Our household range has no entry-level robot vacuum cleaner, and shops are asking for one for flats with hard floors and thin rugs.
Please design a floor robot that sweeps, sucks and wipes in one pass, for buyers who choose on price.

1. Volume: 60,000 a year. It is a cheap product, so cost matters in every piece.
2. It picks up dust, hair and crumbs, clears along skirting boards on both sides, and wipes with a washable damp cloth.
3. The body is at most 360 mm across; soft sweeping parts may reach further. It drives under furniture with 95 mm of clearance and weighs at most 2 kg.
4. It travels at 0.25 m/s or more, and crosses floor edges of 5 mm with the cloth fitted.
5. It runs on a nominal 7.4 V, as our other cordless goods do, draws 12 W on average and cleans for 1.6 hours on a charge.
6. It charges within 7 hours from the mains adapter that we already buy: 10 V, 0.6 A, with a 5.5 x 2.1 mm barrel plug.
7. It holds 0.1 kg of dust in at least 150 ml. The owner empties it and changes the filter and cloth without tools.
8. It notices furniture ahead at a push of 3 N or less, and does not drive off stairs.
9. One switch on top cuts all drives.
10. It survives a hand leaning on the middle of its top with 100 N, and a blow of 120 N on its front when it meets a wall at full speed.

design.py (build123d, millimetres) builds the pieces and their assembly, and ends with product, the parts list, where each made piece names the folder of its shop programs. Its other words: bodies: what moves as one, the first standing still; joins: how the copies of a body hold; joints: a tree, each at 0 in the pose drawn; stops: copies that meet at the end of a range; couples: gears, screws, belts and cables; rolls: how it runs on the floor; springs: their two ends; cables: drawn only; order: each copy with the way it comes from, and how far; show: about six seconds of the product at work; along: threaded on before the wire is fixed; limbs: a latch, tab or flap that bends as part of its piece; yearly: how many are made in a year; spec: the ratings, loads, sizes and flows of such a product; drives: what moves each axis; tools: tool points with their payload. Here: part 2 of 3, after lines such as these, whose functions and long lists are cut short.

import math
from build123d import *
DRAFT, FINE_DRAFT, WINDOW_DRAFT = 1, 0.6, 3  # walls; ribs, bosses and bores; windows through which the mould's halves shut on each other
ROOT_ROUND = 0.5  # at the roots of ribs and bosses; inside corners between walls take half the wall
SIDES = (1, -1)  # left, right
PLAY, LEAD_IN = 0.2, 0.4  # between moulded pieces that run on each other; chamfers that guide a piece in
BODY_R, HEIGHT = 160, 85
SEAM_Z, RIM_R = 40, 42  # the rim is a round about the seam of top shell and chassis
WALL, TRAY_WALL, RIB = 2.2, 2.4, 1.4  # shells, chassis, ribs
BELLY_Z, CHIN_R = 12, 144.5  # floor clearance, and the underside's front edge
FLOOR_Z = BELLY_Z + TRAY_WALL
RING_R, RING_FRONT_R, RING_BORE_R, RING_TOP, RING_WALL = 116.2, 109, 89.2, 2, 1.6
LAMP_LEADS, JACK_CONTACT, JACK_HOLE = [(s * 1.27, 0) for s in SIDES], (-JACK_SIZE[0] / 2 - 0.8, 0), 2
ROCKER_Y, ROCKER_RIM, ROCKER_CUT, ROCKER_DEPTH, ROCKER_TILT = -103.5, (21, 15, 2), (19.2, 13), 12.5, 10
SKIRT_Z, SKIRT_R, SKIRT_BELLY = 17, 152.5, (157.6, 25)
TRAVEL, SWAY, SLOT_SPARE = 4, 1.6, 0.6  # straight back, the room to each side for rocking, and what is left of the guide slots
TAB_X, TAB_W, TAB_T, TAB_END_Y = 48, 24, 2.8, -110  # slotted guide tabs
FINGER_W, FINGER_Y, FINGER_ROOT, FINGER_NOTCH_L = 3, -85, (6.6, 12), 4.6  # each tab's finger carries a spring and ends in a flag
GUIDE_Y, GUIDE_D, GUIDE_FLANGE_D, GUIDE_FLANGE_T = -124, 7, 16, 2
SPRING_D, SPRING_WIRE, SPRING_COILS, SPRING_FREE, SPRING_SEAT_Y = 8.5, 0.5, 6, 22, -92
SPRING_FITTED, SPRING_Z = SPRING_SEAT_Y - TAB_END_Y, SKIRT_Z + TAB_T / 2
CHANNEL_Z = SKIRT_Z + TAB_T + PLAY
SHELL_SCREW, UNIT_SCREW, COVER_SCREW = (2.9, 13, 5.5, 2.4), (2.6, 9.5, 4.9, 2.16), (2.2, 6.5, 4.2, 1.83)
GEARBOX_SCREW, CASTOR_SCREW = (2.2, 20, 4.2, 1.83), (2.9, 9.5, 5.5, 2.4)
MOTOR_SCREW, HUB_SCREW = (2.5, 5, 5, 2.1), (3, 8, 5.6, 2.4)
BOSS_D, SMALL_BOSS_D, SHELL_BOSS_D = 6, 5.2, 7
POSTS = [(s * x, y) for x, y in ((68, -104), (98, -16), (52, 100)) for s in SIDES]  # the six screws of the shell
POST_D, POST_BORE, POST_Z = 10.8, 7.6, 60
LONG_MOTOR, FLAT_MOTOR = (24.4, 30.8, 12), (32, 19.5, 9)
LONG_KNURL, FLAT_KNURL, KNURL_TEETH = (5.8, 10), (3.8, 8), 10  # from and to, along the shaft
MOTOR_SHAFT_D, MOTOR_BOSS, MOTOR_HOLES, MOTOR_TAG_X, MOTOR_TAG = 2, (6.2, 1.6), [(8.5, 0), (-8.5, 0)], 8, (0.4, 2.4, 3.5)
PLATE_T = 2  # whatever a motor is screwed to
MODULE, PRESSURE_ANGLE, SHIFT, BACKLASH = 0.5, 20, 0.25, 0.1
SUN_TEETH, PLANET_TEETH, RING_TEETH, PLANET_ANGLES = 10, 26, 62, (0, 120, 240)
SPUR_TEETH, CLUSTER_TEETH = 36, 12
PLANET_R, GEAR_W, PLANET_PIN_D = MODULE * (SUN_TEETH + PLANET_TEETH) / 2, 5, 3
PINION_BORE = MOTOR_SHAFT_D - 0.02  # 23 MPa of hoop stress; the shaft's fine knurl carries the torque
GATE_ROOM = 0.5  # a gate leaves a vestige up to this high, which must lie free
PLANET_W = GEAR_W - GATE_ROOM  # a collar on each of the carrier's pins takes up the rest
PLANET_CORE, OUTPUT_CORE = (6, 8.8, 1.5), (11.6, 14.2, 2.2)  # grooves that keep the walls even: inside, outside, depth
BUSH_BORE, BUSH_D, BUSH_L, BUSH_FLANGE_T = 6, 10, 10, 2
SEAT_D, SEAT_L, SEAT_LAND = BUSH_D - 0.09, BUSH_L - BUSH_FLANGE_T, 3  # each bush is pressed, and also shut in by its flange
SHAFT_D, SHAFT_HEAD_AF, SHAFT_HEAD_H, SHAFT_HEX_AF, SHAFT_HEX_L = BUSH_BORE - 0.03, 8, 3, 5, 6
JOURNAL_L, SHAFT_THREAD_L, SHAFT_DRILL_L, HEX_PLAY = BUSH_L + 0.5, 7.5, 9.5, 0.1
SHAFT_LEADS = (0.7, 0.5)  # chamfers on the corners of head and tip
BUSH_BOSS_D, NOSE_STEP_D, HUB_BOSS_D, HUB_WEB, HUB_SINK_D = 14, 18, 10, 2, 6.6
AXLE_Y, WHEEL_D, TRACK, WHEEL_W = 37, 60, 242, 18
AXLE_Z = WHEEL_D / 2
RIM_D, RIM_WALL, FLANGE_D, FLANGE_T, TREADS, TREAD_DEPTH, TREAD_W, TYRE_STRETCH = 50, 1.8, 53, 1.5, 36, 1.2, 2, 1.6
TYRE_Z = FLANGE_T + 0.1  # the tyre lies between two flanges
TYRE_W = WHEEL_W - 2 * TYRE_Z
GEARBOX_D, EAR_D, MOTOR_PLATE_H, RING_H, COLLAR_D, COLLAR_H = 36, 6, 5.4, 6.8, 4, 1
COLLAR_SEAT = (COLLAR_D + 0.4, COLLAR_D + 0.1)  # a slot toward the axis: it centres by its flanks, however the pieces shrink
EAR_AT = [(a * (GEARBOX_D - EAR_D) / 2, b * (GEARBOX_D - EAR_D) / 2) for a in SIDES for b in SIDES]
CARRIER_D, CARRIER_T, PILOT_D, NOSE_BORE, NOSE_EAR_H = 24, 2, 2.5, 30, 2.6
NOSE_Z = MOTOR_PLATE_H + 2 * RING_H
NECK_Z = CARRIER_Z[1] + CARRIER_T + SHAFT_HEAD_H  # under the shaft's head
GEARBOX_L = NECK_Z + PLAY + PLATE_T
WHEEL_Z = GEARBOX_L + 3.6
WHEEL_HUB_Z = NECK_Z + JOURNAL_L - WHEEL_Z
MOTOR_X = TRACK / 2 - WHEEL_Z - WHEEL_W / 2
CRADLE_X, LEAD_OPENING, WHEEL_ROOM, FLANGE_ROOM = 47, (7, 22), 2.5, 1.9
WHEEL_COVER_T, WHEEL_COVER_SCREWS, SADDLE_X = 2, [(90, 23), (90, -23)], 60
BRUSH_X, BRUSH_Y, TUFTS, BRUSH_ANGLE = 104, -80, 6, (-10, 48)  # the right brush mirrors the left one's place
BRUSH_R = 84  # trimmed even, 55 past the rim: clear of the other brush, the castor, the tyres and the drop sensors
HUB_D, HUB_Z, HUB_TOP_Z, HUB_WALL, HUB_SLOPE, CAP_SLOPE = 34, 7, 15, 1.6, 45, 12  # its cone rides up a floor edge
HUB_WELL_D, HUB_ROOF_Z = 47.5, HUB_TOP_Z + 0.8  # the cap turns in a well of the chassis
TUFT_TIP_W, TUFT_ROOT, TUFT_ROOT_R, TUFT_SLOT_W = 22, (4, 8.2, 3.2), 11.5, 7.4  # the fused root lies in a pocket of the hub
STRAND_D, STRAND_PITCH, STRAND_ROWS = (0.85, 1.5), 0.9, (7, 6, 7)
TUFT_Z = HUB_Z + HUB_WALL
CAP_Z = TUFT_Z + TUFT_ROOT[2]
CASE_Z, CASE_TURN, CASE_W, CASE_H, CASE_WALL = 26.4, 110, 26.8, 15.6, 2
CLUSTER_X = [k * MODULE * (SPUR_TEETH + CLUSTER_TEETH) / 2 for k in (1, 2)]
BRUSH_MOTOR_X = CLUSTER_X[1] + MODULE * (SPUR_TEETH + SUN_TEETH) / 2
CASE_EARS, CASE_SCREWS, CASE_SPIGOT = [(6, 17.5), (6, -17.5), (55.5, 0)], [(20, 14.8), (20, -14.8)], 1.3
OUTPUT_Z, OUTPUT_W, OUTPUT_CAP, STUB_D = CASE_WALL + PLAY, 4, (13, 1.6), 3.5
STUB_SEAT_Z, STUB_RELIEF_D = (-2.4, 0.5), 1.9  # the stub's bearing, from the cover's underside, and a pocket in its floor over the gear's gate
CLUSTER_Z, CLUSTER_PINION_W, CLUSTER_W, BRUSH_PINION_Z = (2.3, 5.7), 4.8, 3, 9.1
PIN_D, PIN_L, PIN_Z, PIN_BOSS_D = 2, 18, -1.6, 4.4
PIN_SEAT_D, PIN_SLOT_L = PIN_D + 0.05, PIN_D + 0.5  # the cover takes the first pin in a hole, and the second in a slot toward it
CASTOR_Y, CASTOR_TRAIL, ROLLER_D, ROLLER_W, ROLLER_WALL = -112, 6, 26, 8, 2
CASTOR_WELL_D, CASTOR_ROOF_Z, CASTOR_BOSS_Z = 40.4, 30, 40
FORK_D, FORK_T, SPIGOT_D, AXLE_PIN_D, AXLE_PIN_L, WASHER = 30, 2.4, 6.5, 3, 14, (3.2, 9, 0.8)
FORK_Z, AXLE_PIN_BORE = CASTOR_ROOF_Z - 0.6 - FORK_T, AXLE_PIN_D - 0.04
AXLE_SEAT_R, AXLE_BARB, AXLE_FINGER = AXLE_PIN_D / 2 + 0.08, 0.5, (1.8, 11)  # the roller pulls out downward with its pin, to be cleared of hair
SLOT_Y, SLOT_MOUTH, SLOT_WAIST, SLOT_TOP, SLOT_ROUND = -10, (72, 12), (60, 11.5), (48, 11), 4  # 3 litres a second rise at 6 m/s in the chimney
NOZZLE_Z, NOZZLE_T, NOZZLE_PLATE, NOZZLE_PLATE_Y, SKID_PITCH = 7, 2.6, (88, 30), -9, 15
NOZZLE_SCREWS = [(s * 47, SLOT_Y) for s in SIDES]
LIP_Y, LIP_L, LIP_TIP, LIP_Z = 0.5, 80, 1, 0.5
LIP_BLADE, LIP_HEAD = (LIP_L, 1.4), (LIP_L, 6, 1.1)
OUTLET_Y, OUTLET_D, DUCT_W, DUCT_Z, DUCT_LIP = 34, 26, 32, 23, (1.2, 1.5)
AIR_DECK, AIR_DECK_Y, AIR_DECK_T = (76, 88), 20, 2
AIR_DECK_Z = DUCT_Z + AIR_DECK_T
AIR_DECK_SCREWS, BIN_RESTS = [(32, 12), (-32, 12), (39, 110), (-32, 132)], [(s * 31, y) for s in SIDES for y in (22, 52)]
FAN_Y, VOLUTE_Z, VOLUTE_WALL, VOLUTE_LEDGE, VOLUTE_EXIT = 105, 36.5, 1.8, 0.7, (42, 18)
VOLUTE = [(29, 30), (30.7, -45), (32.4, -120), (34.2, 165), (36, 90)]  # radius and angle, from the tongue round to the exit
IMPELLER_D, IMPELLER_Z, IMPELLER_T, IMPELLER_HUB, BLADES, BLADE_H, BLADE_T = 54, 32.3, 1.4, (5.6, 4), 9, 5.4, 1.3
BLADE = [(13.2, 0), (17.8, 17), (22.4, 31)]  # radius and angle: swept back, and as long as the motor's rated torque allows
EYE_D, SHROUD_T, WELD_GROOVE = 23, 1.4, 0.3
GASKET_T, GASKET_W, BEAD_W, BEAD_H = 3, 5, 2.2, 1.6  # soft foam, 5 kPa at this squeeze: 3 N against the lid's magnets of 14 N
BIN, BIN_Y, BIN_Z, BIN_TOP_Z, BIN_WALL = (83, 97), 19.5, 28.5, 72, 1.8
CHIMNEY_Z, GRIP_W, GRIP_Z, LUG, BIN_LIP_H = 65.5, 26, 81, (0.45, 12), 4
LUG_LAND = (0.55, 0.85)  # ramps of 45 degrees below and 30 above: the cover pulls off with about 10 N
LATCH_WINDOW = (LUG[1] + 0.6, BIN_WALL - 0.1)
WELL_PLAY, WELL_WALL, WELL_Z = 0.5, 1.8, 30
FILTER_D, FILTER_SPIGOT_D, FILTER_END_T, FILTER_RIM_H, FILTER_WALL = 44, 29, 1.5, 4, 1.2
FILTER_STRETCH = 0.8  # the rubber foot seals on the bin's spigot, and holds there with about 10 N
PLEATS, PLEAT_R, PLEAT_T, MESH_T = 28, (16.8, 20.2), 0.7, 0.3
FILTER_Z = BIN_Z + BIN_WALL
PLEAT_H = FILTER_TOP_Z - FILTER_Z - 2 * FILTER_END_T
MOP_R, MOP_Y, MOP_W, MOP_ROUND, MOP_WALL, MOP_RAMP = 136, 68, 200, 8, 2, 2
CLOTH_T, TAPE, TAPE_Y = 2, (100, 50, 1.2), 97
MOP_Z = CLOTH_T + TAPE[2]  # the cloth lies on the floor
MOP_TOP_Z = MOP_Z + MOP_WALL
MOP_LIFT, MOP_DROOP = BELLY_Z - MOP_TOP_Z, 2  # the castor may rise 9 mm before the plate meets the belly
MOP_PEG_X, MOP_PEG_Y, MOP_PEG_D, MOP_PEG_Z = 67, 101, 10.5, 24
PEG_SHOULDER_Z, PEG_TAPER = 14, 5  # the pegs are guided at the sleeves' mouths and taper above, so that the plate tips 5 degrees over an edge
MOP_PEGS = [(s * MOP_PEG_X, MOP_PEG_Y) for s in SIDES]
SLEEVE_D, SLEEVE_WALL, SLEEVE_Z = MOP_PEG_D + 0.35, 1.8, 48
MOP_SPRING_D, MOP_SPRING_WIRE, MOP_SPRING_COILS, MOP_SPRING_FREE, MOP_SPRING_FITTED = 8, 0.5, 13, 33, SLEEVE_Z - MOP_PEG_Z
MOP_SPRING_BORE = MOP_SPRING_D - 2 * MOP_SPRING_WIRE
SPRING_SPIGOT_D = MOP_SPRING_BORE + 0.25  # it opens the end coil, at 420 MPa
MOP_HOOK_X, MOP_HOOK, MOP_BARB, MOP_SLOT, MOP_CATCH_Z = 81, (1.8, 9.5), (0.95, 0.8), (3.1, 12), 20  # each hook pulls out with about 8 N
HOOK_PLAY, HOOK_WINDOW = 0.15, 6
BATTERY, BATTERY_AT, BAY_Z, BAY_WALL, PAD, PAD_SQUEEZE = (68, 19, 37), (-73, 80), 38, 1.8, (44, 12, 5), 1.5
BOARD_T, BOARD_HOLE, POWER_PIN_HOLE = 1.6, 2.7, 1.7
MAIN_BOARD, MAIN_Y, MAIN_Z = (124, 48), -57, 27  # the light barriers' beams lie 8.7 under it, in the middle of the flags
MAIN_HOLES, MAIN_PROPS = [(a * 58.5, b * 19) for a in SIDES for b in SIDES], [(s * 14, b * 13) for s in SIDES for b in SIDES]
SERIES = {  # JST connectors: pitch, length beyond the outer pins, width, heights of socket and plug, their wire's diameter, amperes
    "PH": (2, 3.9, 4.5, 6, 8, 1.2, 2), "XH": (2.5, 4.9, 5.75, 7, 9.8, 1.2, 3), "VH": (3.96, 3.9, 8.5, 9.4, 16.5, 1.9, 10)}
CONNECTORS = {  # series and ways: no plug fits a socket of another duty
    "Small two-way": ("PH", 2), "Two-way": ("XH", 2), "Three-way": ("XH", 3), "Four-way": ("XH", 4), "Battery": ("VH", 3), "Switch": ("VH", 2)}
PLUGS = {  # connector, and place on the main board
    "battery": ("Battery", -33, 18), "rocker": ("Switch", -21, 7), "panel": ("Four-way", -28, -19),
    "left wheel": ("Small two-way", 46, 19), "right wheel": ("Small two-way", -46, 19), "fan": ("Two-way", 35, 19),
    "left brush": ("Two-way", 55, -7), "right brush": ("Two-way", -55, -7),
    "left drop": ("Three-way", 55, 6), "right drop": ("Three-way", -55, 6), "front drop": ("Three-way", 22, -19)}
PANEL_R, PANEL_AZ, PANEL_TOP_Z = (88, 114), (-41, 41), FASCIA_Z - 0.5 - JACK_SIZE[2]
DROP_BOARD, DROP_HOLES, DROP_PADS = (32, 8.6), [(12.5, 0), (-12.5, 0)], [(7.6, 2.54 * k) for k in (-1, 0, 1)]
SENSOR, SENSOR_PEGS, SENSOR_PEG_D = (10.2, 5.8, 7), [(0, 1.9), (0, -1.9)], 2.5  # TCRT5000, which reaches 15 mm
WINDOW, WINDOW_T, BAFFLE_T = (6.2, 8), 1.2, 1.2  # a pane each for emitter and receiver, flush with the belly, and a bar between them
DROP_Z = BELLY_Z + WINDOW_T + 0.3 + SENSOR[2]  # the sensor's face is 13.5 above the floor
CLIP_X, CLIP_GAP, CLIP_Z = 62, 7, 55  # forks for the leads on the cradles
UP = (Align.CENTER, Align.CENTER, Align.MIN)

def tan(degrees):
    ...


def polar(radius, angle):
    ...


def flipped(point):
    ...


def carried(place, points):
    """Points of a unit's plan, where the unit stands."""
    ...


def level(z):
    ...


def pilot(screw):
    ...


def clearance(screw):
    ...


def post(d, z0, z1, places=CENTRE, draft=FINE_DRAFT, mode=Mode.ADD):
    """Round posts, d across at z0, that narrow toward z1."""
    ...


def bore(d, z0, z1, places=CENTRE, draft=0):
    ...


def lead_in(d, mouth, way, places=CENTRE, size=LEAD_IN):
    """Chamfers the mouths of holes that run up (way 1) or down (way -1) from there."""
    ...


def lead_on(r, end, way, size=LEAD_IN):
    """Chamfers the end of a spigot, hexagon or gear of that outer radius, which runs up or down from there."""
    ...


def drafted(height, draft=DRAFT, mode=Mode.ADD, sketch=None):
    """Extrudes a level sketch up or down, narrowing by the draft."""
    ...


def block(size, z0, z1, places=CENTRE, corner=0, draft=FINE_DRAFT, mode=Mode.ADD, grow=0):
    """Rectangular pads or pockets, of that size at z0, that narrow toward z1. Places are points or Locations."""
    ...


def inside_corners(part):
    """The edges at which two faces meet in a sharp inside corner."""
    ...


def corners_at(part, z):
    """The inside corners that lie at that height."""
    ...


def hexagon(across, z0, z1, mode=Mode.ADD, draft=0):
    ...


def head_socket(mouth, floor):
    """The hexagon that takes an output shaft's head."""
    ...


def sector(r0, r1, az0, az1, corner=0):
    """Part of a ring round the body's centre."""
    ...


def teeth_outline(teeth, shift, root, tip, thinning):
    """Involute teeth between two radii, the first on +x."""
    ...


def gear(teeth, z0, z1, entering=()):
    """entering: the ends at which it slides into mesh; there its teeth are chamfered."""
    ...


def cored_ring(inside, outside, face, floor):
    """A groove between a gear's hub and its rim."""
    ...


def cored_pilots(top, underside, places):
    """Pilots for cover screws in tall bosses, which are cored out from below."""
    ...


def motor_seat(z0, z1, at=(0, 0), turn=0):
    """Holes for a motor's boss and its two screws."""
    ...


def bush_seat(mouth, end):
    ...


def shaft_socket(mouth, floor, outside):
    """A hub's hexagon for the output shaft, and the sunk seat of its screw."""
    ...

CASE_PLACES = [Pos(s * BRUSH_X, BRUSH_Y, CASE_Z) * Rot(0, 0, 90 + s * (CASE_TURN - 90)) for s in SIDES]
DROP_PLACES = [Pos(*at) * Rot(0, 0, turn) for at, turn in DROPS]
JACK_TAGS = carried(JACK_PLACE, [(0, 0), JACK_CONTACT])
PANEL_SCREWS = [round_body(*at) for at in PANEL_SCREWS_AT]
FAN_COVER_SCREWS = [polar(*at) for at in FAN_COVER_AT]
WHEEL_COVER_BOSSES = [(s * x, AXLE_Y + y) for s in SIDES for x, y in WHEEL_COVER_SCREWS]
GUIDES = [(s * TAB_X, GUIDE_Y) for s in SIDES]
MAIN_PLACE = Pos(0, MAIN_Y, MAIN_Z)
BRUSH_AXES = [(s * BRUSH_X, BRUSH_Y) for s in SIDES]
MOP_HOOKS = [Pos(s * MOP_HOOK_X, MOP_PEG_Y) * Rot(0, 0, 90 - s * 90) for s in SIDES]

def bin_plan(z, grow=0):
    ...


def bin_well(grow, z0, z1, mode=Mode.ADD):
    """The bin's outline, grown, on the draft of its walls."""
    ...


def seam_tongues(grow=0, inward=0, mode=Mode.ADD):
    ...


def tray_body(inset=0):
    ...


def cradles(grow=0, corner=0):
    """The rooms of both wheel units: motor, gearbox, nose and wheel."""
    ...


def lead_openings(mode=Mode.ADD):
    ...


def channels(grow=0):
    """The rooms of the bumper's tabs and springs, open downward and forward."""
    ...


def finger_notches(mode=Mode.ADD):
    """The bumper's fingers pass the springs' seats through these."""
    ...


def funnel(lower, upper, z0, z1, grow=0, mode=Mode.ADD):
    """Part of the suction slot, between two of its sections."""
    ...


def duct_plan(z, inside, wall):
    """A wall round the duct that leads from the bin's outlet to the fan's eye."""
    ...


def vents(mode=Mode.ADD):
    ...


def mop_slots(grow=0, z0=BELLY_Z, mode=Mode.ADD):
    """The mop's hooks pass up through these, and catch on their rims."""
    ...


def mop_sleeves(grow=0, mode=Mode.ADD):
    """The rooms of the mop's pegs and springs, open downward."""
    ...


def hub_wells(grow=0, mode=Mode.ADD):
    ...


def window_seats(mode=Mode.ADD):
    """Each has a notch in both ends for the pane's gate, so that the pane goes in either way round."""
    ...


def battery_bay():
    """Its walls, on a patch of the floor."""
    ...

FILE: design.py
def make_chassis():
    well_ears, far_ears = ([at for place in CASE_PLACES for at in carried(place, ears)] for ears in (CASE_EARS[:2], CASE_EARS[2:]))
    castor, collar_z = [(0, CASTOR_Y)], (HUB_ROOF_Z + TRAY_WALL, CASE_Z - 3.5)
    drop_bosses = [at for place in DROP_PLACES for at in carried(place, DROP_HOLES)]
    main_posts, from_below = carried(MAIN_PLACE, MAIN_HOLES), WHEEL_COVER_BOSSES + NOZZLE_SCREWS
    with BuildPart() as chassis:
        add(tray_body())
        add(tray_body(TRAY_WALL), mode=Mode.SUBTRACT)  # this and all that follows lies inside or underneath
        # walls round the rooms that open downward, trimmed where they reach the tray's side
        with BuildPart():
            add(cradles(TRAY_WALL))
            add(channels(RING_TOP))
            hub_wells(TRAY_WALL)
            with BuildPart(mode=Mode.INTERSECT):
                add(tray_body(TRAY_WALL / 2))
                post(2 * (BODY_R - 2 * TRAY_WALL), SEAM_Z, HEIGHT, draft=0)
        post(CASTOR_WELL_D + 2 * WELL_WALL, BELLY_Z, CASTOR_ROOF_Z + TRAY_WALL, castor, DRAFT)
        funnel(SLOT_WAIST, SLOT_TOP, BELLY_Z, DUCT_Z, TRAY_WALL)
        post(POST_D, BELLY_Z, POST_Z, POSTS, DRAFT)
        mop_sleeves(SLEEVE_WALL)
        post(BOSS_D, FLOOR_Z, BELLY_Z + 10, from_below)
        fillet(inside_corners(chassis.part), TRAY_WALL / 2)
        # rims of the mop's slots, suction duct, collars that centre the brush drives, and bosses
        mop_slots(RIB, FLOOR_Z)
        drafted(DUCT_Z - FLOOR_Z, FINE_DRAFT, sketch=duct_plan(FLOOR_Z, DUCT_W, VOLUTE_WALL))
        post(BUSH_BOSS_D + 0.3 + 2 * RIB, *collar_z, BRUSH_AXES)
        post(SPIGOT_D + 4.6, CASTOR_ROOF_Z + 1, CASTOR_BOSS_Z, castor)
        post(SHELL_BOSS_D, CHANNEL_Z + 1, CHANNEL_Z + 11, GUIDES)
        post(BOSS_D, FLOOR_Z, CASE_Z, well_ears + far_ears)
        post(BOSS_D, FLOOR_Z, DUCT_Z, AIR_DECK_SCREWS)
        post(SMALL_BOSS_D, FLOOR_Z, DROP_Z, drop_bosses)
        post(SMALL_BOSS_D + 0.2, FLOOR_Z, MAIN_Z, main_posts)
        post(3, FLOOR_Z, MAIN_Z, carried(MAIN_PLACE, MAIN_PROPS))
        fillet(inside_corners(chassis.part).filter_by(lambda edge: edge.length > RIB), ROOT_ROUND)
        add(battery_bay())
        seam_tongues()
        # sills under the bumper's fingers, forks for the leads
        block((FINGER_W + 2 * SWAY, RIB), FLOOR_Z, SKIRT_Z - PLAY, [(x, FINGER_Y - 2) for x, y in GUIDES])
        block((RIB + 0.2, 4), AXLE_Z + LONG_MOTOR[0] / 2 + 1.5, CLIP_Z, [(s * (CLIP_X + k * (CLIP_GAP + RIB) / 2), AXLE_Y) for s in SIDES for k in SIDES])
        # rooms
        hub_wells(mode=Mode.SUBTRACT)
        bore(CASTOR_WELL_D, BELLY_Z, CASTOR_ROOF_Z, castor, DRAFT)
        fillet(corners_at(chassis.part, HUB_ROOF_Z) + corners_at(chassis.part, CASTOR_ROOF_Z), TRAY_WALL / 2)
        add(cradles(corner=TRAY_WALL / 2), mode=Mode.SUBTRACT)
        lead_openings(Mode.SUBTRACT)
        add(channels(), mode=Mode.SUBTRACT)
        fillet(corners_at(chassis.part, CHANNEL_Z), ROOT_ROUND)  # no larger, so that the tabs keep their room to rock
        finger_notches(Mode.SUBTRACT)
        funnel(SLOT_WAIST, SLOT_TOP, BELLY_Z, DUCT_Z, 0, Mode.SUBTRACT)
        bore(POST_BORE, BELLY_Z, POST_Z - TRAY_WALL, POSTS, DRAFT)
        mop_sleeves(mode=Mode.SUBTRACT)
        # a spigot in each sleeve grips the spring's end coil, so that it stays when the mop is off
        post(SPRING_SPIGOT_D, SLEEVE_Z, SLEEVE_Z - 1.6, MOP_PEGS, 0)
        post(SPRING_SPIGOT_D, SLEEVE_Z - 1.6, SLEEVE_Z - 2.4, MOP_PEGS, 45)
        bore(SPRING_SPIGOT_D - 3, SLEEVE_Z + SLEEVE_WALL, SLEEVE_Z - 0.8, MOP_PEGS, DRAFT)
        # holes
        bore(BUSH_BOSS_D + 0.3, *collar_z[::-1], BRUSH_AXES, FINE_DRAFT)
        lead_in(BUSH_BOSS_D + 0.3, collar_z[1], -1, BRUSH_AXES)
        bore(clearance(SHELL_SCREW), POST_Z - TRAY_WALL, POST_Z, POSTS)
        bore(SPIGOT_D + 0.4, CASTOR_ROOF_Z, CASTOR_BOSS_Z, castor, FINE_DRAFT)
        lead_in(SPIGOT_D + 0.4, CASTOR_ROOF_Z, 1, castor)
        bore(HUB_BOSS_D + 1.5, HUB_ROOF_Z, collar_z[0], BRUSH_AXES)
        bore(pilot(SHELL_SCREW) + 0.1, CHANNEL_Z, CHANNEL_Z + 9.6, GUIDES, FINE_DRAFT)
        bore(pilot(UNIT_SCREW), CASE_Z, collar_z[0], well_ears)
        bore(pilot(UNIT_SCREW) + 0.1, CASE_Z, FLOOR_Z, far_ears, FINE_DRAFT)
        bore(pilot(UNIT_SCREW), DUCT_Z, FLOOR_Z, AIR_DECK_SCREWS)
        bore(pilot(UNIT_SCREW), BELLY_Z, BELLY_Z + 8.5, from_below)
        bore(pilot(COVER_SCREW) + 0.1, DROP_Z, FLOOR_Z, drop_bosses, FINE_DRAFT)
        cored_pilots(MAIN_Z, BELLY_Z, main_posts)
        window_seats(Mode.SUBTRACT)
        block(SENSOR, BELLY_Z + WINDOW_T, FLOOR_Z, DROP_PLACES, draft=0, mode=Mode.SUBTRACT, grow=0.3)
        mop_slots(mode=Mode.SUBTRACT)
        vents(Mode.SUBTRACT)
    return chassis.part


def make_guide_bush():
    with BuildPart() as bush:
        post(GUIDE_FLANGE_D, 0, -GUIDE_FLANGE_T, draft=0)
        post(GUIDE_D, 0, TAB_T + 2 * PLAY, draft=0)
        bore(clearance(SHELL_SCREW), -GUIDE_FLANGE_T, TAB_T + 2 * PLAY)
    return bush.part


def make_bumper_spring():
    with BuildPart() as spring:
        post(SPRING_D, 0, SPRING_FITTED, draft=0)
        bore(SPRING_D - 2 * SPRING_WIRE, 0, SPRING_FITTED)
    return spring.part


# Side brushes; heights from the floor

HEX_END_Z = CASE_Z + OUTPUT_Z - JOURNAL_L - SHAFT_HEX_L
TUFT_PLACES = [Rot(0, 0, k * 360 / TUFTS) for k in range(TUFTS)]


def hub_width(z):
    return HUB_D + 2 * (min(z, CAP_Z) - HUB_Z) * tan(HUB_SLOPE) + 2 * max(z - CAP_Z, 0) * tan(CAP_SLOPE)


def tuft_slots(mode=Mode.ADD):
    block((10, TUFT_SLOT_W), TUFT_Z, CAP_Z, [place * Pos(HUB_D / 2 + 2, 0) for place in TUFT_PLACES], draft=-DRAFT, mode=mode)


def make_brush_hub():
    top = HEX_END_Z + SHAFT_HEX_L + 0.1
    with BuildPart() as hub:
        post(hub_width(CAP_Z), CAP_Z, HUB_Z, draft=HUB_SLOPE)
        fillet(hub.edges().sort_by(Axis.Z)[0], 2)
        bore(hub_width(CAP_Z) - 3 * HUB_WALL, CAP_Z, TUFT_Z, draft=HUB_SLOPE)
        post(HUB_BOSS_D, TUFT_Z, top)
        shaft_socket(top, HEX_END_Z, HUB_Z)
        # pockets for the tufts' roots
        block((TUFT_ROOT[0], TUFT_ROOT[1] + 2.6), TUFT_Z, CAP_Z, [place * Pos(TUFT_ROOT_R + TUFT_ROOT[0] / 2 + 1.2, 0) for place in TUFT_PLACES], draft=DRAFT)
        block(TUFT_ROOT, TUFT_Z, CAP_Z, [place * Pos(TUFT_ROOT_R + TUFT_ROOT[0] / 2, 0) for place in TUFT_PLACES], draft=-DRAFT, mode=Mode.SUBTRACT, grow=0.05)
        tuft_slots(Mode.SUBTRACT)
    return hub.part


def make_brush_cap():
    with BuildPart() as cap:
        post(hub_width(HUB_TOP_Z), HUB_TOP_Z, CAP_Z, draft=CAP_SLOPE)
        bore(hub_width(HUB_TOP_Z) - 2 * HUB_WALL, HUB_TOP_Z, CAP_Z + HUB_WALL, draft=CAP_SLOPE)
        bore(HUB_BOSS_D + 0.1, CAP_Z, HUB_TOP_Z)
    return cap.part


def tuft():
    start = TUFT_ROOT_R + TUFT_ROOT[0]
    with BuildPart() as bundle:
        block(TUFT_ROOT, TUFT_Z, CAP_Z, [(start - TUFT_ROOT[0] / 2, 0)], draft=0)
        strands = []
        for row, count in enumerate(STRAND_ROWS):
            for k in range(count):
                across = k - (count - 1) / 2
                fan = (across + (row - 1) / 4) / max(STRAND_ROWS) * TUFT_TIP_W
                root = Vector(start - 0.5, across * STRAND_PITCH, TUFT_Z + 0.9 + row * STRAND_PITCH)
                tip = Vector(BRUSH_R - abs(across) / 3 - (2 * k + row) % 3, fan, STRAND_D[1] * (0.5 + row))
                for at, d in zip((root, tip), STRAND_D):
                    with BuildSketch(Plane(at, x_dir=(0, 1, 0), z_dir=(1, 0, 0))):
                        RegularPolygon(d / 2, 6)
                strands.append(loft(ruled=True, mode=Mode.PRIVATE))
        add(strands)
    return bundle.part


def make_bristles():
    with BuildPart() as bristles:
        post(2 * TUFT_ROOT_R + 1.6, TUFT_Z, CAP_Z, draft=0)
        bore(2 * TUFT_ROOT_R - 1, TUFT_Z, CAP_Z)
        with Locations(*TUFT_PLACES):
            add(tuft())
    return bristles.part


# Wheel unit, along the axle from the motor's face


def eared_plan(z):
    """The gearbox's round, with four ears for its screws."""
    with BuildSketch(level(z)) as plan:
        Circle(GEARBOX_D / 2)
        for turn in (45, -45):
            SlotCenterToCenter(2 * math.hypot(*EAR_AT[0]), EAR_D, rotation=turn)
    return plan.sketch


def collars(z):
    """They centre the next piece of the gearbox."""
    post(COLLAR_D, z, z + COLLAR_H - 0.3, EAR_AT, 0)
    post(COLLAR_D, z + COLLAR_H - 0.3, z + COLLAR_H, EAR_AT, 45)


def collar_seats():
    """They take the collars of the piece before."""
    with BuildSketch() as plan:
        with PolarLocations(math.hypot(*EAR_AT[0]), len(EAR_AT), start_angle=45):
            SlotOverall(*COLLAR_SEAT)
    drafted(COLLAR_H + 0.1, 0, Mode.SUBTRACT, plan.sketch)


def make_motor_plate():
    with BuildPart() as plate:
        drafted(MOTOR_PLATE_H, FINE_DRAFT, sketch=eared_plan(0))
        bore(GEARBOX_D - 2 * PLATE_T, MOTOR_PLATE_H, PLATE_T, draft=DRAFT)
        for d in (2 * PLANET_R + 8.6, MOTOR_BOSS[0] + 3.6):  # the planets slide on these two rings
            post(d, PLATE_T, MOTOR_PLATE_H)
            bore(d - 2.4, MOTOR_PLATE_H, PLATE_T, draft=FINE_DRAFT)
        motor_seat(0, PLATE_T)
        collars(MOTOR_PLATE_H)
        bore(pilot(GEARBOX_SCREW), 0, MOTOR_PLATE_H + COLLAR_H, EAR_AT)
    return plate.part


def make_ring_gear():
    r = MODULE * RING_TEETH / 2
    with BuildPart() as ring:
        drafted(RING_H, FINE_DRAFT, sketch=eared_plan(0))
        extrude(teeth_outline(RING_TEETH, -SHIFT, r - 1.1 * MODULE, r + 0.9 * MODULE, -BACKLASH / 2), RING_H, dir=(0, 0, 1), mode=Mode.SUBTRACT)
        lead_in(2 * (r - 1.1 * MODULE), RING_H, -1)
        collars(RING_H)
        collar_seats()
        bore(GEARBOX_SCREW[0] + 0.2, 0, RING_H + COLLAR_H, EAR_AT)
    return ring.part


def make_gearbox_nose():
    room, end = NECK_Z + PLAY - NOSE_Z, GEARBOX_L - NOSE_Z
    with BuildPart() as nose:
        drafted(NOSE_EAR_H, 0, sketch=eared_plan(0))
        post(NOSE_BORE + 2 * PLATE_T, NOSE_EAR_H, end, draft=DRAFT)
        post(NOSE_STEP_D, end, end + BUSH_FLANGE_T)
        post(BUSH_BOSS_D, end, room + BUSH_L - PLAY)
        bore(NOSE_BORE, 0, room, draft=DRAFT)
        bore(BUSH_BOSS_D + 0.4, room, room + BUSH_FLANGE_T)  # the flange lies inside, and takes a pull on the wheel
        bush_seat(room + BUSH_FLANGE_T, room + BUSH_L)
        collar_seats()
        bore(GEARBOX_SCREW[0] + 0.2, 0, NOSE_EAR_H, EAR_AT)
    return nose.part


def make_pinion():
    with BuildPart() as pinion:
        gear(SUN_TEETH, 0, GEAR_W, entering=(0, GEAR_W))
        bore(PINION_BORE, 0, GEAR_W)
    return pinion.part


def make_planet():
    with BuildPart() as planet:
        gear(PLANET_TEETH, 0, PLANET_W, entering=(0,))
        bore(PLANET_PIN_D + 0.15, 0, PLANET_W)
        chamfer(planet.faces().sort_by(Axis.Z)[-1].inner_wires()[0].edges(), 0.3)
        for face, floor in ((0, PLANET_CORE[2]), (PLANET_W, PLANET_W - PLANET_CORE[2])):
            cored_ring(*PLANET_CORE[:2], face, floor)
    return planet.part


def carrier_plate():
    pins = [polar(PLANET_R, angle) for angle in PLANET_ANGLES]
    post(CARRIER_D, 0, CARRIER_T, draft=0)
    post(PLANET_PIN_D, 0, -GEAR_W, pins, 0)
    post(PLANET_CORE[0] - 0.6, 0, -GATE_ROOM, pins, 0)  # the planets' hubs run on these collars


def make_sun_carrier():
    top = CARRIER_T + PLAY + GEAR_W
    with BuildPart() as carrier:
        carrier_plate()
        gear(SUN_TEETH, CARRIER_T, top, entering=(top,))
        post(PILOT_D, top, top + CARRIER_T, draft=0)  # runs in the output carrier
        lead_on(PILOT_D / 2, top + CARRIER_T, -1)
        bore(MOTOR_SHAFT_D + 0.15, 0, top - 2)  # runs on the motor's shaft
        chamfer(carrier.edges().filter_by(GeomType.CIRCLE).group_by(Axis.Z)[0], 0.3)
    return carrier.part


def make_output_carrier():
    with BuildPart() as carrier:
        carrier_plate()
        post(OUTPUT_CAP[0], CARRIER_T, CARRIER_T + SHAFT_HEAD_H, draft=0)
        head_socket(CARRIER_T + SHAFT_HEAD_H, CARRIER_T)
        bore(PILOT_D + 0.15, 0, CARRIER_T)
        chamfer(carrier.edges().filter_by(GeomType.CIRCLE).group_by(Axis.Z)[0], 0.3)
    return carrier.part


def make_output_shaft():
    end = JOURNAL_L + SHAFT_HEX_L
    with BuildPart() as shaft:
        hexagon(SHAFT_HEAD_AF, -SHAFT_HEAD_H, 0)
        post(SHAFT_D, 0, JOURNAL_L, draft=0)
        hexagon(SHAFT_HEX_AF, JOURNAL_L, end)
        lead_on(SHAFT_HEAD_AF / math.sqrt(3), -SHAFT_HEAD_H, 1, SHAFT_LEADS[0])
        lead_on(SHAFT_HEX_AF / math.sqrt(3), end, -1, SHAFT_LEADS[1])
        bore(HUB_SCREW[0], end, end - SHAFT_THREAD_L)  # M3
        bore(HUB_SCREW[0] - 0.5, end, end - SHAFT_DRILL_L)
    return shaft.part


def make_wheel():
    mouth = WHEEL_HUB_Z
    with BuildPart() as wheel:
        with BuildSketch(Plane.XZ):
            rim, edge = RIM_D / 2, FLANGE_D / 2
            Polygon((0, 0), (edge - 0.7, 0), (edge, 0.7), (edge, FLANGE_T), (rim, TYRE_Z), (rim, TYRE_Z + TYRE_W),
                    (edge, WHEEL_W - FLANGE_T), (edge, WHEEL_W), (0, WHEEL_W), align=None)
        revolve(axis=Axis.Z)
        fillet(wheel.edges().sort_by(Axis.Z)[-1], 0.8)
        bore(RIM_D - 2 * RIM_WALL - 0.2, 0, WHEEL_W - RIM_WALL, draft=FINE_DRAFT)
        post(HUB_BOSS_D + 1, WHEEL_W - RIM_WALL, mouth - 0.1)
        block((RIM_D - RIM_WALL, 1.2), WHEEL_W - RIM_WALL, mouth + 3, [Rot(0, 0, turn) for turn in (0, 60, 120)])  # spokes
        fillet(inside_corners(wheel.part).filter_by(lambda edge: math.hypot(*tuple(edge @ 0.5)[:2]) < rim - 1), RIM_WALL / 2)
        shaft_socket(mouth - 0.1, mouth + SHAFT_HEX_L, WHEEL_W)
    return wheel.part


def make_tyre():
    with BuildPart() as tyre:
        post(WHEEL_D, 0, TYRE_W, draft=0)
        bore(RIM_D - TYRE_STRETCH, TYRE_W, 0)  # stretched over the rim, it holds 0.8 N m, and stands 0.5 higher, which the mop's float takes up
        with PolarLocations(WHEEL_D / 2, TREADS, start_angle=180 / TREADS):
            Box(2 * TREAD_DEPTH, TREAD_W, TYRE_W, align=UP, mode=Mode.SUBTRACT)
    return tyre.part


def make_wheel_cover():
    """Drawn for the left cradle, about the axle's line."""
    x0, x1, half = CRADLE_X - 2, MOTOR_X + WHEEL_Z - FLANGE_ROOM - 0.3, GEARBOX_D / 2 + TRAY_WALL
    with BuildPart() as cover:
        with BuildSketch():
            with Locations(((x0 + x1) / 2, 0)):
                RectangleRounded(x1 - x0, 2 * half, 3)
            with Locations((WHEEL_COVER_SCREWS[0][0], 0)):
                SlotCenterToCenter(2 * WHEEL_COVER_SCREWS[0][1], 9, rotation=90)
        extrude(amount=-WHEEL_COVER_T)
        block((RIB + 0.2, LONG_MOTOR[0] - 4), 0, 9, [(SADDLE_X, 0)])  # saddle under the motor
        with Locations((SADDLE_X, 0, AXLE_Z - BELLY_Z)):
            Cylinder(LONG_MOTOR[0] / 2 + 0.1, 4, rotation=(0, 90, 0), mode=Mode.SUBTRACT)
        bore(clearance(UNIT_SCREW), -WHEEL_COVER_T, 0, WHEEL_COVER_SCREWS)
    return cover.part


# Brush drive

PIN_AT = [(x, 0) for x in CLUSTER_X]


def case_plan(z, inset=0, bosses=False):
    with BuildSketch(level(z)) as plan:
        with Locations((BRUSH_MOTOR_X / 2, 0)):
            SlotCenterToCenter(BRUSH_MOTOR_X, CASE_W - 2 * inset)
        if bosses:
            with Locations((CASE_SCREWS[0][0], 0)):
                SlotCenterToCenter(2 * CASE_SCREWS[0][1], SMALL_BOSS_D, rotation=90)
    return plan.sketch


def make_gearcase():
    foot = CASE_WALL - SEAT_L
    with BuildPart() as case:
        drafted(CASE_H, FINE_DRAFT, sketch=case_plan(0, bosses=True))
        with BuildSketch():  # feet
            with Locations((CASE_EARS[0][0], 0)):
                SlotCenterToCenter(2 * CASE_EARS[0][1], 8, rotation=90)
            SlotCenterPoint((BRUSH_MOTOR_X + 10, 0), CASE_EARS[2], 8)
        extrude(amount=CASE_WALL)
        drafted(CASE_WALL - CASE_H, FINE_DRAFT, Mode.SUBTRACT, case_plan(CASE_H, CASE_WALL - 0.1))
        fillet(case.edges(Select.LAST).group_by(Axis.Z)[0], CASE_WALL / 2)
        post(BUSH_BOSS_D, 0, foot)
        fillet(corners_at(case.part, 0), CASE_WALL / 2)
        bush_seat(foot, CASE_WALL)
        bore(SEAT_D, CASE_WALL - SEAT_LAND, foot, draft=-FINE_DRAFT)  # even at its mouth the seat is no wider than the bush
        post(PIN_BOSS_D + 0.6, 0, PIN_Z - 1.1, PIN_AT, 3)
        for at, z in zip(PIN_AT, CLUSTER_Z):
            post(PIN_BOSS_D + 0.2, CASE_WALL, z, [at], 2)
        bore(PIN_D - 0.02, PIN_Z, CLUSTER_Z[1], PIN_AT)  # a light press; the cover shuts the pins in
        cored_pilots(CASE_H, 0, CASE_SCREWS)
        bore(clearance(UNIT_SCREW), 0, CASE_WALL, CASE_EARS)
    return case.part


def make_gearcase_cover():
    with BuildPart() as cover:
        extrude(case_plan(0, 0.15, True), PLATE_T)
        drafted(-CASE_SPIGOT, 0, sketch=case_plan(0, CASE_WALL))
        chamfer(cover.faces().sort_by(Axis.Z)[0].edges(), LEAD_IN)
        drafted(-CASE_SPIGOT, 0, Mode.SUBTRACT, case_plan(0, CASE_WALL + CASE_SPIGOT))
        bore(MOTOR_SCREW[2] + 2, 0, -CASE_SPIGOT, [(BRUSH_MOTOR_X + y, x) for x, y in MOTOR_HOLES])
        post(STUB_D + 3, 0, STUB_SEAT_Z[0], draft=0)
        bore(STUB_D + 0.15, *STUB_SEAT_Z)
        lead_in(STUB_D + 0.15, STUB_SEAT_Z[0], 1)
        bore(STUB_RELIEF_D, STUB_SEAT_Z[1], STUB_SEAT_Z[1] + GATE_ROOM)
        mouths, floor = [z + CLUSTER_PINION_W + CLUSTER_W + PLAY - CASE_H for z in CLUSTER_Z], PIN_Z + PIN_L + 0.1 - CASE_H
        for at, mouth in zip(PIN_AT, mouths):
            post(PIN_BOSS_D, 0, mouth, [at])
        bore(PIN_SEAT_D, mouths[0], floor, PIN_AT[:1])
        lead_in(PIN_SEAT_D, mouths[0], 1, PIN_AT[:1])
        for grow, depth, draft in ((0, floor - mouths[1], 0), (LEAD_IN, LEAD_IN + 0.05, 45)):  # the slot, and its lead-in
            with BuildSketch(level(mouths[1])) as slot:
                with Locations(PIN_AT[1]):
                    SlotOverall(PIN_SLOT_L + 2 * grow, PIN_SEAT_D + 2 * grow)
            drafted(depth, draft, Mode.SUBTRACT, slot.sketch)
        motor_seat(0, PLATE_T, (BRUSH_MOTOR_X, 0), 90)
        bore(clearance(COVER_SCREW), 0, PLATE_T, CASE_SCREWS)
    return cover.part


def make_output_gear():
    cap = SHAFT_HEAD_H + OUTPUT_CAP[1]
    shoulder, end = (CASE_H - OUTPUT_Z + z - PLAY for z in STUB_SEAT_Z)
    with BuildPart() as wheel:
        gear(SPUR_TEETH, 0, OUTPUT_W)
        post(OUTPUT_CAP[0], OUTPUT_W, cap, draft=0)
        post(STUB_D + 0.2, cap, shoulder)
        post(STUB_D, cap, end, draft=0)  # runs in the cover
        lead_on(STUB_D / 2, end, -1)
        head_socket(0, SHAFT_HEAD_H)
        cored_ring(*OUTPUT_CORE[:2], 0, OUTPUT_CORE[2])
    return wheel.part


def make_cluster_gear():
    with BuildPart() as cluster:
        gear(CLUSTER_TEETH, 0, CLUSTER_PINION_W, entering=(0,))
        gear(SPUR_TEETH, CLUSTER_PINION_W, CLUSTER_PINION_W + CLUSTER_W)
        bore(PIN_D + 0.12, 0, CLUSTER_PINION_W + CLUSTER_W)
    return cluster.part


# Castor, about its swivel axis, heights from the floor

CHEEK_X = ROLLER_W / 2 + 0.5


AXLE_PLANE = Plane((0, CASTOR_TRAIL, ROLLER_D / 2), (0, 1, 0), (1, 0, 0))


def axle_seat():
    """The way of the roller's pin into a cheek: a seat that is solid above and behind, and ahead the slit and barb of a finger."""
    r, barb, foot = AXLE_SEAT_R, AXLE_SEAT_R - AXLE_PIN_D + AXLE_BARB, -AXLE_PIN_D - 0.6
    crest = polar(r, 108)
    with BuildSketch(AXLE_PLANE) as seat:
        with BuildLine():
            Polyline(crest, (crest[0], AXLE_FINGER[1]), (-r, AXLE_FINGER[1]), (-r, -0.7), (barb, -1.4), (barb, -1.9),
                     (-r - 0.2, foot), (r + 0.5, foot), (r, foot + 1), (r, 0))
            RadiusArc((r, 0), crest, -r)
        make_face()
    return seat.sketch


def make_castor_fork():
    under, cheek = FORK_Z, AXLE_PIN_L / 2 - CHEEK_X
    front, foot, top = -AXLE_SEAT_R - AXLE_FINGER[0], -AXLE_PIN_D - 0.4, under - ROLLER_D / 2
    with BuildPart() as fork:
        with BuildSketch(AXLE_PLANE):
            Polygon((front, foot), (4.2, foot), (6.5, top), (front - 0.3, top), align=None)
        extrude(amount=AXLE_PIN_L, both=True)
        extrude(axle_seat(), AXLE_PIN_L, both=True, mode=Mode.SUBTRACT)
        block((cheek + 0.2, FORK_D), under, 0, [(s * (CHEEK_X + cheek / 2), 0) for s in SIDES], mode=Mode.INTERSECT)
        post(FORK_D, under, under + FORK_T, draft=0)
        post(SPIGOT_D + 4, under + FORK_T, CASTOR_ROOF_Z, draft=0)  # thrust collar
        post(SPIGOT_D + 0.15, CASTOR_ROOF_Z, CASTOR_BOSS_Z + PLAY)
        bore(pilot(CASTOR_SCREW) + 0.1, CASTOR_BOSS_Z + PLAY, under + 1.5, draft=FINE_DRAFT)
    return fork.part


def make_castor_roller():
    r, half, hub = ROLLER_D / 2, ROLLER_W / 2, AXLE_PIN_BORE / 2
    with BuildPart() as roller:
        with BuildSketch(Plane.XZ):
            with BuildLine():
                Polyline((hub, 0), (hub, half + 0.3), (hub + 1.5, half + 0.3), (hub + 1.7, ROLLER_WALL / 2),
                         (r - ROLLER_WALL - 0.6, ROLLER_WALL / 2), (r - ROLLER_WALL - 0.4, half), (r - 1, half))
                TangentArc((r, 0), (r - 1, half), tangent=(0, 1))
                mirror(about=Plane.XZ)
            make_face()
        revolve(axis=Axis.Z)
    return roller.part


# Air way


def make_nozzle():
    under = BELLY_Z - NOZZLE_T
    with BuildPart() as nozzle:
        with BuildSketch(level(under)):
            with Locations((0, NOZZLE_PLATE_Y)):
                RectangleRounded(*NOZZLE_PLATE, 4)
            with Locations((0, SLOT_Y)):
                SlotCenterToCenter(2 * NOZZLE_SCREWS[0][0], 10)
        extrude(amount=NOZZLE_T)
        block(SLOT_MOUTH, under, NOZZLE_Z, [(0, SLOT_Y)], SLOT_ROUND, DRAFT, grow=RIB)
        wall_y, front_y = SLOT_Y - SLOT_MOUTH[1] / 2 - RIB + 0.1, NOZZLE_PLATE_Y - NOZZLE_PLATE[1] / 2
        with BuildSketch(*[Plane.YZ.offset(k * SKID_PITCH) for k in range(-2, 3)]):  # skids lift the mouth over a floor edge
            Polygon((front_y, under), (wall_y, NOZZLE_Z), (wall_y, under), align=None)
        extrude(amount=RIB / 2, both=True)
        funnel(SLOT_MOUTH, SLOT_WAIST, NOZZLE_Z, BELLY_Z, 0, Mode.SUBTRACT)
        block(LIP_HEAD, BELLY_Z - LIP_HEAD[2], BELLY_Z, [(0, LIP_Y)], draft=0, mode=Mode.SUBTRACT, grow=0.1)
        block(LIP_BLADE, under, BELLY_Z, [(0, LIP_Y)], draft=0, mode=Mode.SUBTRACT, grow=0.1)
        bore(clearance(UNIT_SCREW), under, BELLY_Z, NOZZLE_SCREWS)
    return nozzle.part


def lip_section():
    half = [(LIP_HEAD[1] / 2, 0), (LIP_HEAD[1] / 2, -LIP_HEAD[2]), (LIP_BLADE[1] / 2, -LIP_HEAD[2]), (LIP_TIP / 2, LIP_Z - BELLY_Z)]
    return [*half[::-1], *map(flipped, half)]


def make_scraper_lip():
    with BuildPart() as lip:
        with BuildSketch(Plane.YZ):
            Polygon(*lip_section(), align=None)
        extrude(amount=LIP_L / 2, both=True)
    return lip.part

def volute_plan(z, grow=0, bosses=False):
    """The fan's chamber about its axis; it turns clockwise and blows out toward +x."""
    spiral = [polar(r + grow, angle) for r, angle in VOLUTE]
    x, low = VOLUTE_EXIT[0] + (0 if grow else 1), VOLUTE_EXIT[1] - grow
    with BuildSketch(level(z)) as plan:
        with BuildLine():
            ThreePointArc(*spiral[:3])
            ThreePointArc(*spiral[2:])
            Polyline(spiral[4], (x, spiral[4][1]), (x, low), *([] if grow else [(spiral[0][0] - 0.6, low)]), spiral[0])
        make_face()
        if bosses:
            with Locations(*FAN_COVER_SCREWS):
                Circle(SMALL_BOSS_D / 2)
    return plan.sketch


def make_fan_housing():
    """The deck under the bin, which roofs the duct, and the volute behind it."""
    fan = Pos(0, FAN_Y)
    with BuildPart() as housing:
        with BuildSketch(level(DUCT_Z)):
            with Locations((0, AIR_DECK_Y)):
                RectangleRounded(*AIR_DECK, 6)
            with Locations((0, (OUTLET_Y + FAN_Y) / 2)):
                Rectangle(DUCT_W + 8, FAN_Y - OUTLET_Y)
            add(fan * volute_plan(0, VOLUTE_WALL + VOLUTE_LEDGE, True))
            with Locations((0, AIR_DECK_SCREWS[2][1])):  # under the exit's wall
                Rectangle(*VOLUTE_EXIT, align=Align.MIN)
            for x, y in AIR_DECK_SCREWS[2:]:
                SlotCenterPoint((0.8 * x, FAN_Y + 0.8 * (y - FAN_Y)), (x, y), 8)
        extrude(amount=AIR_DECK_T)
        drafted(VOLUTE_Z - AIR_DECK_Z, FINE_DRAFT, sketch=fan * volute_plan(AIR_DECK_Z, VOLUTE_WALL))
        fillet(corners_at(housing.part, AIR_DECK_Z), ROOT_ROUND)
        post(SMALL_BOSS_D - 0.2, AIR_DECK_Z, VOLUTE_Z, carried(fan, FAN_COVER_SCREWS))
        drafted(AIR_DECK_Z - VOLUTE_Z, FINE_DRAFT, Mode.SUBTRACT, fan * volute_plan(VOLUTE_Z))
        fillet(corners_at(housing.part, AIR_DECK_Z).filter_by(lambda edge: edge.length > 2 * SMALL_BOSS_D), VOLUTE_WALL / 2)
        post(3, AIR_DECK_Z, BIN_Z, BIN_RESTS)
        drafted(-DUCT_LIP[1], 0, sketch=duct_plan(DUCT_Z, DUCT_W - 2 * DUCT_LIP[0] - PLAY, DUCT_LIP[0]))  # locates the housing, and laps the duct's seam
        block(SLOT_TOP, DUCT_Z, AIR_DECK_Z, [(0, SLOT_Y)], SLOT_ROUND, 0, Mode.SUBTRACT)
        bore(OUTLET_D, DUCT_Z, AIR_DECK_Z, [(0, OUTLET_Y)])
        bore(EYE_D + 2 * SHROUD_T + 1.2, DUCT_Z, AIR_DECK_Z, [(0, FAN_Y)])
        cored_pilots(VOLUTE_Z, DUCT_Z, carried(fan, FAN_COVER_SCREWS))
        bore(clearance(UNIT_SCREW), DUCT_Z, AIR_DECK_Z, AIR_DECK_SCREWS)
    return housing.part


def make_fan_cover():
    with BuildPart() as cover:
        extrude(volute_plan(0, VOLUTE_WALL, True), PLATE_T, dir=(0, 0, 1))
        post(IMPELLER_D + 3, 0, -1, draft=0)  # spigot
        bore(IMPELLER_D, 0, -1)
        motor_seat(0, PLATE_T, turn=90)
        bore(clearance(COVER_SCREW), 0, PLATE_T, FAN_COVER_SCREWS)
    return cover.part


def blades_plan(thickness):
    with BuildSketch() as blade:
        SlotArc(Edge.make_three_point_arc(*[polar(*at) for at in BLADE]), thickness)
    with BuildSketch() as plan:
        with PolarLocations(0, BLADES):
            add(blade.sketch)
    return plan.sketch


def make_impeller():
    with BuildPart() as impeller:
        post(IMPELLER_D, 0, IMPELLER_T, draft=0)
        drafted(-BLADE_H, 1.5, sketch=blades_plan(BLADE_T))
        post(IMPELLER_HUB[0], 0, -IMPELLER_HUB[1], draft=3)
        bore(PINION_BORE, -IMPELLER_HUB[1], IMPELLER_T)
    return impeller.part


def make_impeller_shroud():
    with BuildPart() as shroud:
        post(IMPELLER_D, 0, -SHROUD_T, draft=0)
        post(EYE_D + 2 * SHROUD_T, -SHROUD_T, -3, draft=0)  # lip that runs in the housing's eye
        bore(EYE_D, 0, -3)
        drafted(-WELD_GROOVE, 0, Mode.SUBTRACT, blades_plan(BLADE_T - 0.2))  # they locate the blades for welding
    return shroud.part


def make_inlet_gasket():
    with BuildPart() as gasket:
        block(SLOT_TOP, 0, GASKET_T, corner=SLOT_ROUND, draft=0, grow=GASKET_W)
        block(SLOT_TOP, 0, GASKET_T, corner=SLOT_ROUND, draft=0, mode=Mode.SUBTRACT)
    return gasket.part


def make_outlet_gasket():
    with BuildPart() as gasket:
        post(OUTLET_D + 2 * GASKET_W, 0, GASKET_T, draft=0)
        bore(OUTLET_D, 0, GASKET_T)
    return gasket.part


GRIPS = [(s * (BIN[0] - BIN_WALL) / 2, BIN_Y) for s in SIDES]


def make_bin():
    slot, outlet, bead = [(0, SLOT_Y)], [(0, OUTLET_Y)], (GASKET_W + BEAD_W) / 2
    with BuildPart() as box:
        bin_well(0, BIN_TOP_Z, BIN_Z)
        fillet(box.edges().group_by(Axis.Z)[0], 1.5 * BIN_WALL)
        bin_well(-BIN_WALL, BIN_TOP_Z, FILTER_Z, Mode.SUBTRACT)
        block(SLOT_TOP, FILTER_Z, CHIMNEY_Z, slot, SLOT_ROUND, grow=BIN_WALL - 0.2)  # the chimney ends just under the cover, and keeps the dust in
        fillet(inside_corners(box.part), BIN_WALL / 2)
        post(FILTER_SPIGOT_D, FILTER_Z, FILTER_Z + FILTER_RIM_H + 1, outlet)
        fillet(inside_corners(box.part), ROOT_ROUND)  # within the lead-in of the filter's foot
        chamfer(box.edges().filter_by(GeomType.CIRCLE).filter_by_position(Axis.Z, FILTER_Z + FILTER_RIM_H, FILTER_Z + FILTER_RIM_H + 2), 0.6)
        # beads that press into the gaskets
        block(SLOT_TOP, BIN_Z, BIN_Z - BEAD_H, slot, SLOT_ROUND, 0, grow=bead)
        block(SLOT_TOP, BIN_Z, BIN_Z - BEAD_H, slot, SLOT_ROUND, 0, Mode.SUBTRACT, bead - BEAD_W)
        post(OUTLET_D + 2 * bead, BIN_Z, BIN_Z - BEAD_H, outlet, 0)
        bore(OUTLET_D + 2 * (bead - BEAD_W), BIN_Z, BIN_Z - BEAD_H, outlet)
        block(SLOT_TOP, BIN_Z, CHIMNEY_Z, slot, SLOT_ROUND, mode=Mode.SUBTRACT)
        bore(OUTLET_D, BIN_Z, FILTER_Z + FILTER_RIM_H + 1, outlet, FINE_DRAFT)
        # grips, with windows that catch the cover's lugs
        block((BIN_WALL, GRIP_W), BIN_TOP_Z, GRIP_Z, GRIPS, draft=DRAFT)
        block((2 * BIN_WALL, LATCH_WINDOW[0]), BIN_TOP_Z, BIN_TOP_Z + LATCH_WINDOW[1], GRIPS, draft=0, mode=Mode.SUBTRACT)
    return box.part


def make_bin_cover():
    root, tip = BIN[0] / 2 - BIN_WALL - 0.1, BIN[0] / 2 - BIN_WALL + LUG[0]
    with BuildPart() as cover:
        with BuildSketch(level(BIN_TOP_Z)):
            add(bin_plan(0))
            with Locations(*GRIPS):
                Rectangle(BIN_WALL + 0.2, GRIP_W + 0.6, mode=Mode.SUBTRACT)
        extrude(amount=BIN_WALL)
        with BuildSketch(Plane((0, BIN_Y, BIN_TOP_Z), (1, 0, 0), (0, -1, 0))):  # lugs
            Polygon((root, 0), (tip, LUG_LAND[0]), (tip, LUG_LAND[1]), (root, BIN_WALL), align=None)
            mirror(about=Plane.YZ)
        extrude(amount=LUG[1] / 2, both=True)
        bin_well(-BIN_WALL - 0.15, BIN_TOP_Z, BIN_TOP_Z - BIN_LIP_H)
        drafted(BIN_LIP_H, DRAFT, Mode.SUBTRACT, bin_plan(BIN_TOP_Z - BIN_LIP_H, -BIN_WALL - RIB))
        block((GRIP_W, RIB), BIN_TOP_Z + BIN_WALL, GRIP_Z, [(0, SLOT_Y - 6)], draft=DRAFT)  # pull tab
    return cover.part


def filter_end():
    post(FILTER_D, 0, FILTER_RIM_H, draft=DRAFT)
    bore(FILTER_D - 2 * FILTER_WALL, FILTER_RIM_H, FILTER_END_T, draft=DRAFT)


def make_filter_cap():
    with BuildPart() as cap:
        filter_end()
    return cap.part


def make_filter_foot():
    with BuildPart() as foot:
        filter_end()
        post(FILTER_SPIGOT_D + 2 * FILTER_WALL, FILTER_END_T, FILTER_RIM_H, draft=DRAFT)
        bore(FILTER_SPIGOT_D - FILTER_STRETCH, 0, FILTER_RIM_H)
        lead_in(FILTER_SPIGOT_D - FILTER_STRETCH, 0, 1, size=0.6)
    return foot.part


def make_filter_pleats():
    with BuildPart() as pleats:
        with BuildSketch():
            for inset, mode in ((0, Mode.ADD), (PLEAT_T, Mode.SUBTRACT)):
                Polygon(*[polar(PLEAT_R[k % 2] - inset, k * 180 / PLEATS) for k in range(2 * PLEATS)], align=None, mode=mode)
        extrude(amount=PLEAT_H)
    return pleats.part


def make_filter_mesh():
    with BuildPart() as mesh:
        post(2 * (PLEAT_R[1] + 0.1 + MESH_T), 0, PLEAT_H, draft=0)
        bore(2 * (PLEAT_R[1] + 0.1), 0, PLEAT_H)
    return mesh.part


# Mop


def mop_plan(z, inset=0):
    with BuildSketch(level(z)) as plan:
        Circle(MOP_R - inset)
        with Locations((0, MOP_Y + inset)):
            Rectangle(2 * BODY_R, BODY_R, align=(Align.CENTER, Align.MIN), mode=Mode.INTERSECT)
        with Locations((0, MOP_Y)):
            Rectangle(MOP_W - 2 * inset, 2 * BODY_R, mode=Mode.INTERSECT)
        fillet(plan.vertices(), MOP_ROUND - inset)
    return plan.sketch


def mop_hook():
    """It stands on the plate's underside, and its barb points toward -x; the ramp under the barb lets it pull off again."""
    (thick, width), (barb, ramp) = MOP_HOOK, MOP_BARB
    neck = MOP_CATCH_Z + MOP_DROOP - HOOK_PLAY * ramp / barb
    nose, face = neck + ramp, (MOP_Z - neck) * tan(FINE_DRAFT)
    with BuildPart() as hook:
        with BuildSketch(Plane.XZ):
            Polygon((0, MOP_Z), (thick, MOP_Z), (face + thick - 0.3, nose + 2.4), (face + 0.1, nose + 2.4),
                    (face - barb, nose + 0.5), (face - barb, nose), (face, neck), align=None)
        extrude(amount=width / 2, both=True)
        block((4 * thick, width), MOP_Z, nose + 3, draft=WINDOW_DRAFT, mode=Mode.INTERSECT)
    return hook.part


def hook_windows(top, mode=Mode.ADD):
    """Openings under the barbs, through which the mould reaches them; each hook stands in one end of its window."""
    foot = 0.75 * MOP_HOOK[0]
    block((HOOK_WINDOW + foot, MOP_HOOK[1]), MOP_Z, top, [place * Pos((foot - HOOK_WINDOW) / 2, 0) for place in MOP_HOOKS], draft=WINDOW_DRAFT, mode=mode)


def make_mop_plate():
    foot = CLOTH_T + PLAY
    with BuildPart() as plate:
        drafted(foot + MOP_RAMP - MOP_TOP_Z, 0, sketch=mop_plan(MOP_TOP_Z))
        drafted(-MOP_RAMP, 45, sketch=mop_plan(foot + MOP_RAMP))  # the rim rides up a floor edge, and backs the cloth
        drafted(MOP_Z - foot, 2, Mode.SUBTRACT, mop_plan(foot, MOP_RAMP + 1.5))
        # the pegs take the drag; the springs bear on their ends, round a centring cone
        post(MOP_PEG_D, MOP_TOP_Z, PEG_SHOULDER_Z, MOP_PEGS)
        post(MOP_PEG_D - 2 * (PEG_SHOULDER_Z - MOP_TOP_Z) * tan(FINE_DRAFT), PEG_SHOULDER_Z, MOP_PEG_Z, MOP_PEGS, PEG_TAPER)
        post(MOP_SPRING_BORE - PLAY, MOP_PEG_Z, MOP_PEG_Z + 1.5, MOP_PEGS, 45)
        bore(MOP_PEG_D - 3.4, MOP_Z, MOP_PEG_Z - 0.5, MOP_PEGS, PEG_TAPER / 2)
        hook_windows(MOP_TOP_Z, Mode.SUBTRACT)
        with Locations(*MOP_HOOKS):
            add(mop_hook())
    return plate.part


def make_mop_spring():
    return tube(MOP_SPRING_BORE, MOP_SPRING_D, MOP_SPRING_FITTED)


def make_mop_cloth():
    with BuildPart() as cloth:
        extrude(mop_plan(0), CLOTH_T)
    return cloth.part


def make_mop_tape():  # hooks on the plate and loops on the cloth, closed, as one pad
    with BuildPart() as tape:
        Box(*TAPE, align=UP)
    return tape.part


# Boards and what stands on them


def make_main_board():
    with BuildPart() as board:
        block(MAIN_BOARD, 0, BOARD_T, corner=3, draft=0)
        bore(BOARD_HOLE, 0, BOARD_T, MAIN_HOLES)
        for kind, x, y in (PLUGS["battery"], PLUGS["rocker"]):  # the thick pins of the power sockets
            series, ways = CONNECTORS[kind]
            bore(POWER_PIN_HOLE, 0, BOARD_T, [(x + (k - (ways - 1) / 2) * SERIES[series][0], y) for k in range(ways)])
    return board.part


def make_control_board():
    with BuildPart() as board:
        with BuildSketch():
            add(sector(*PANEL_R, *PANEL_AZ, 3))
            with Locations((0, ROCKER_Y - 8)):
                RectangleRounded(ROCKER_CUT[0] + 5, ROCKER_CUT[1] + 17.6, 1.5, mode=Mode.SUBTRACT)
        extrude(amount=BOARD_T)
        bore(BOARD_HOLE, 0, BOARD_T, PANEL_SCREWS)
        bore(JACK_HOLE, 0, BOARD_T, JACK_TAGS)
    return board.part


def make_drop_sensor_board():
    with BuildPart() as board:
        block(DROP_BOARD, 0, BOARD_T, corner=2, draft=0)
        bore(BOARD_HOLE, 0, BOARD_T, DROP_HOLES)
        bore(SENSOR_PEG_D, 0, BOARD_T, SENSOR_PEGS)
    return board.part


def make_sensor_window():
    with BuildPart() as window:
        block(WINDOW, 0, WINDOW_T, draft=0)
    return window.part


def make_battery_pad():
    with BuildPart() as pad:
        block(PAD, 0, PAD[2], corner=2, draft=0)
    return pad.part


# Bought parts


def make_battery():
    with BuildPart() as pack:
        with BuildSketch(Plane.YZ):
            with Locations((0, BATTERY[2] / 2)):
                RectangleRounded(BATTERY[1], BATTERY[2], 6)
        extrude(amount=BATTERY[0] / 2, both=True)
    return pack.part


def knurl(d, z0, z1):
    """A straight knurl, drawn by its grooves; the crests between them lie flush with the shaft"""
    with PolarLocations(d / 2, KNURL_TEETH), Locations((0, 0, z0)):
        Box(0.1, 0.1, z1 - z0, rotation=(0, 0, 45), align=UP, mode=Mode.SUBTRACT)
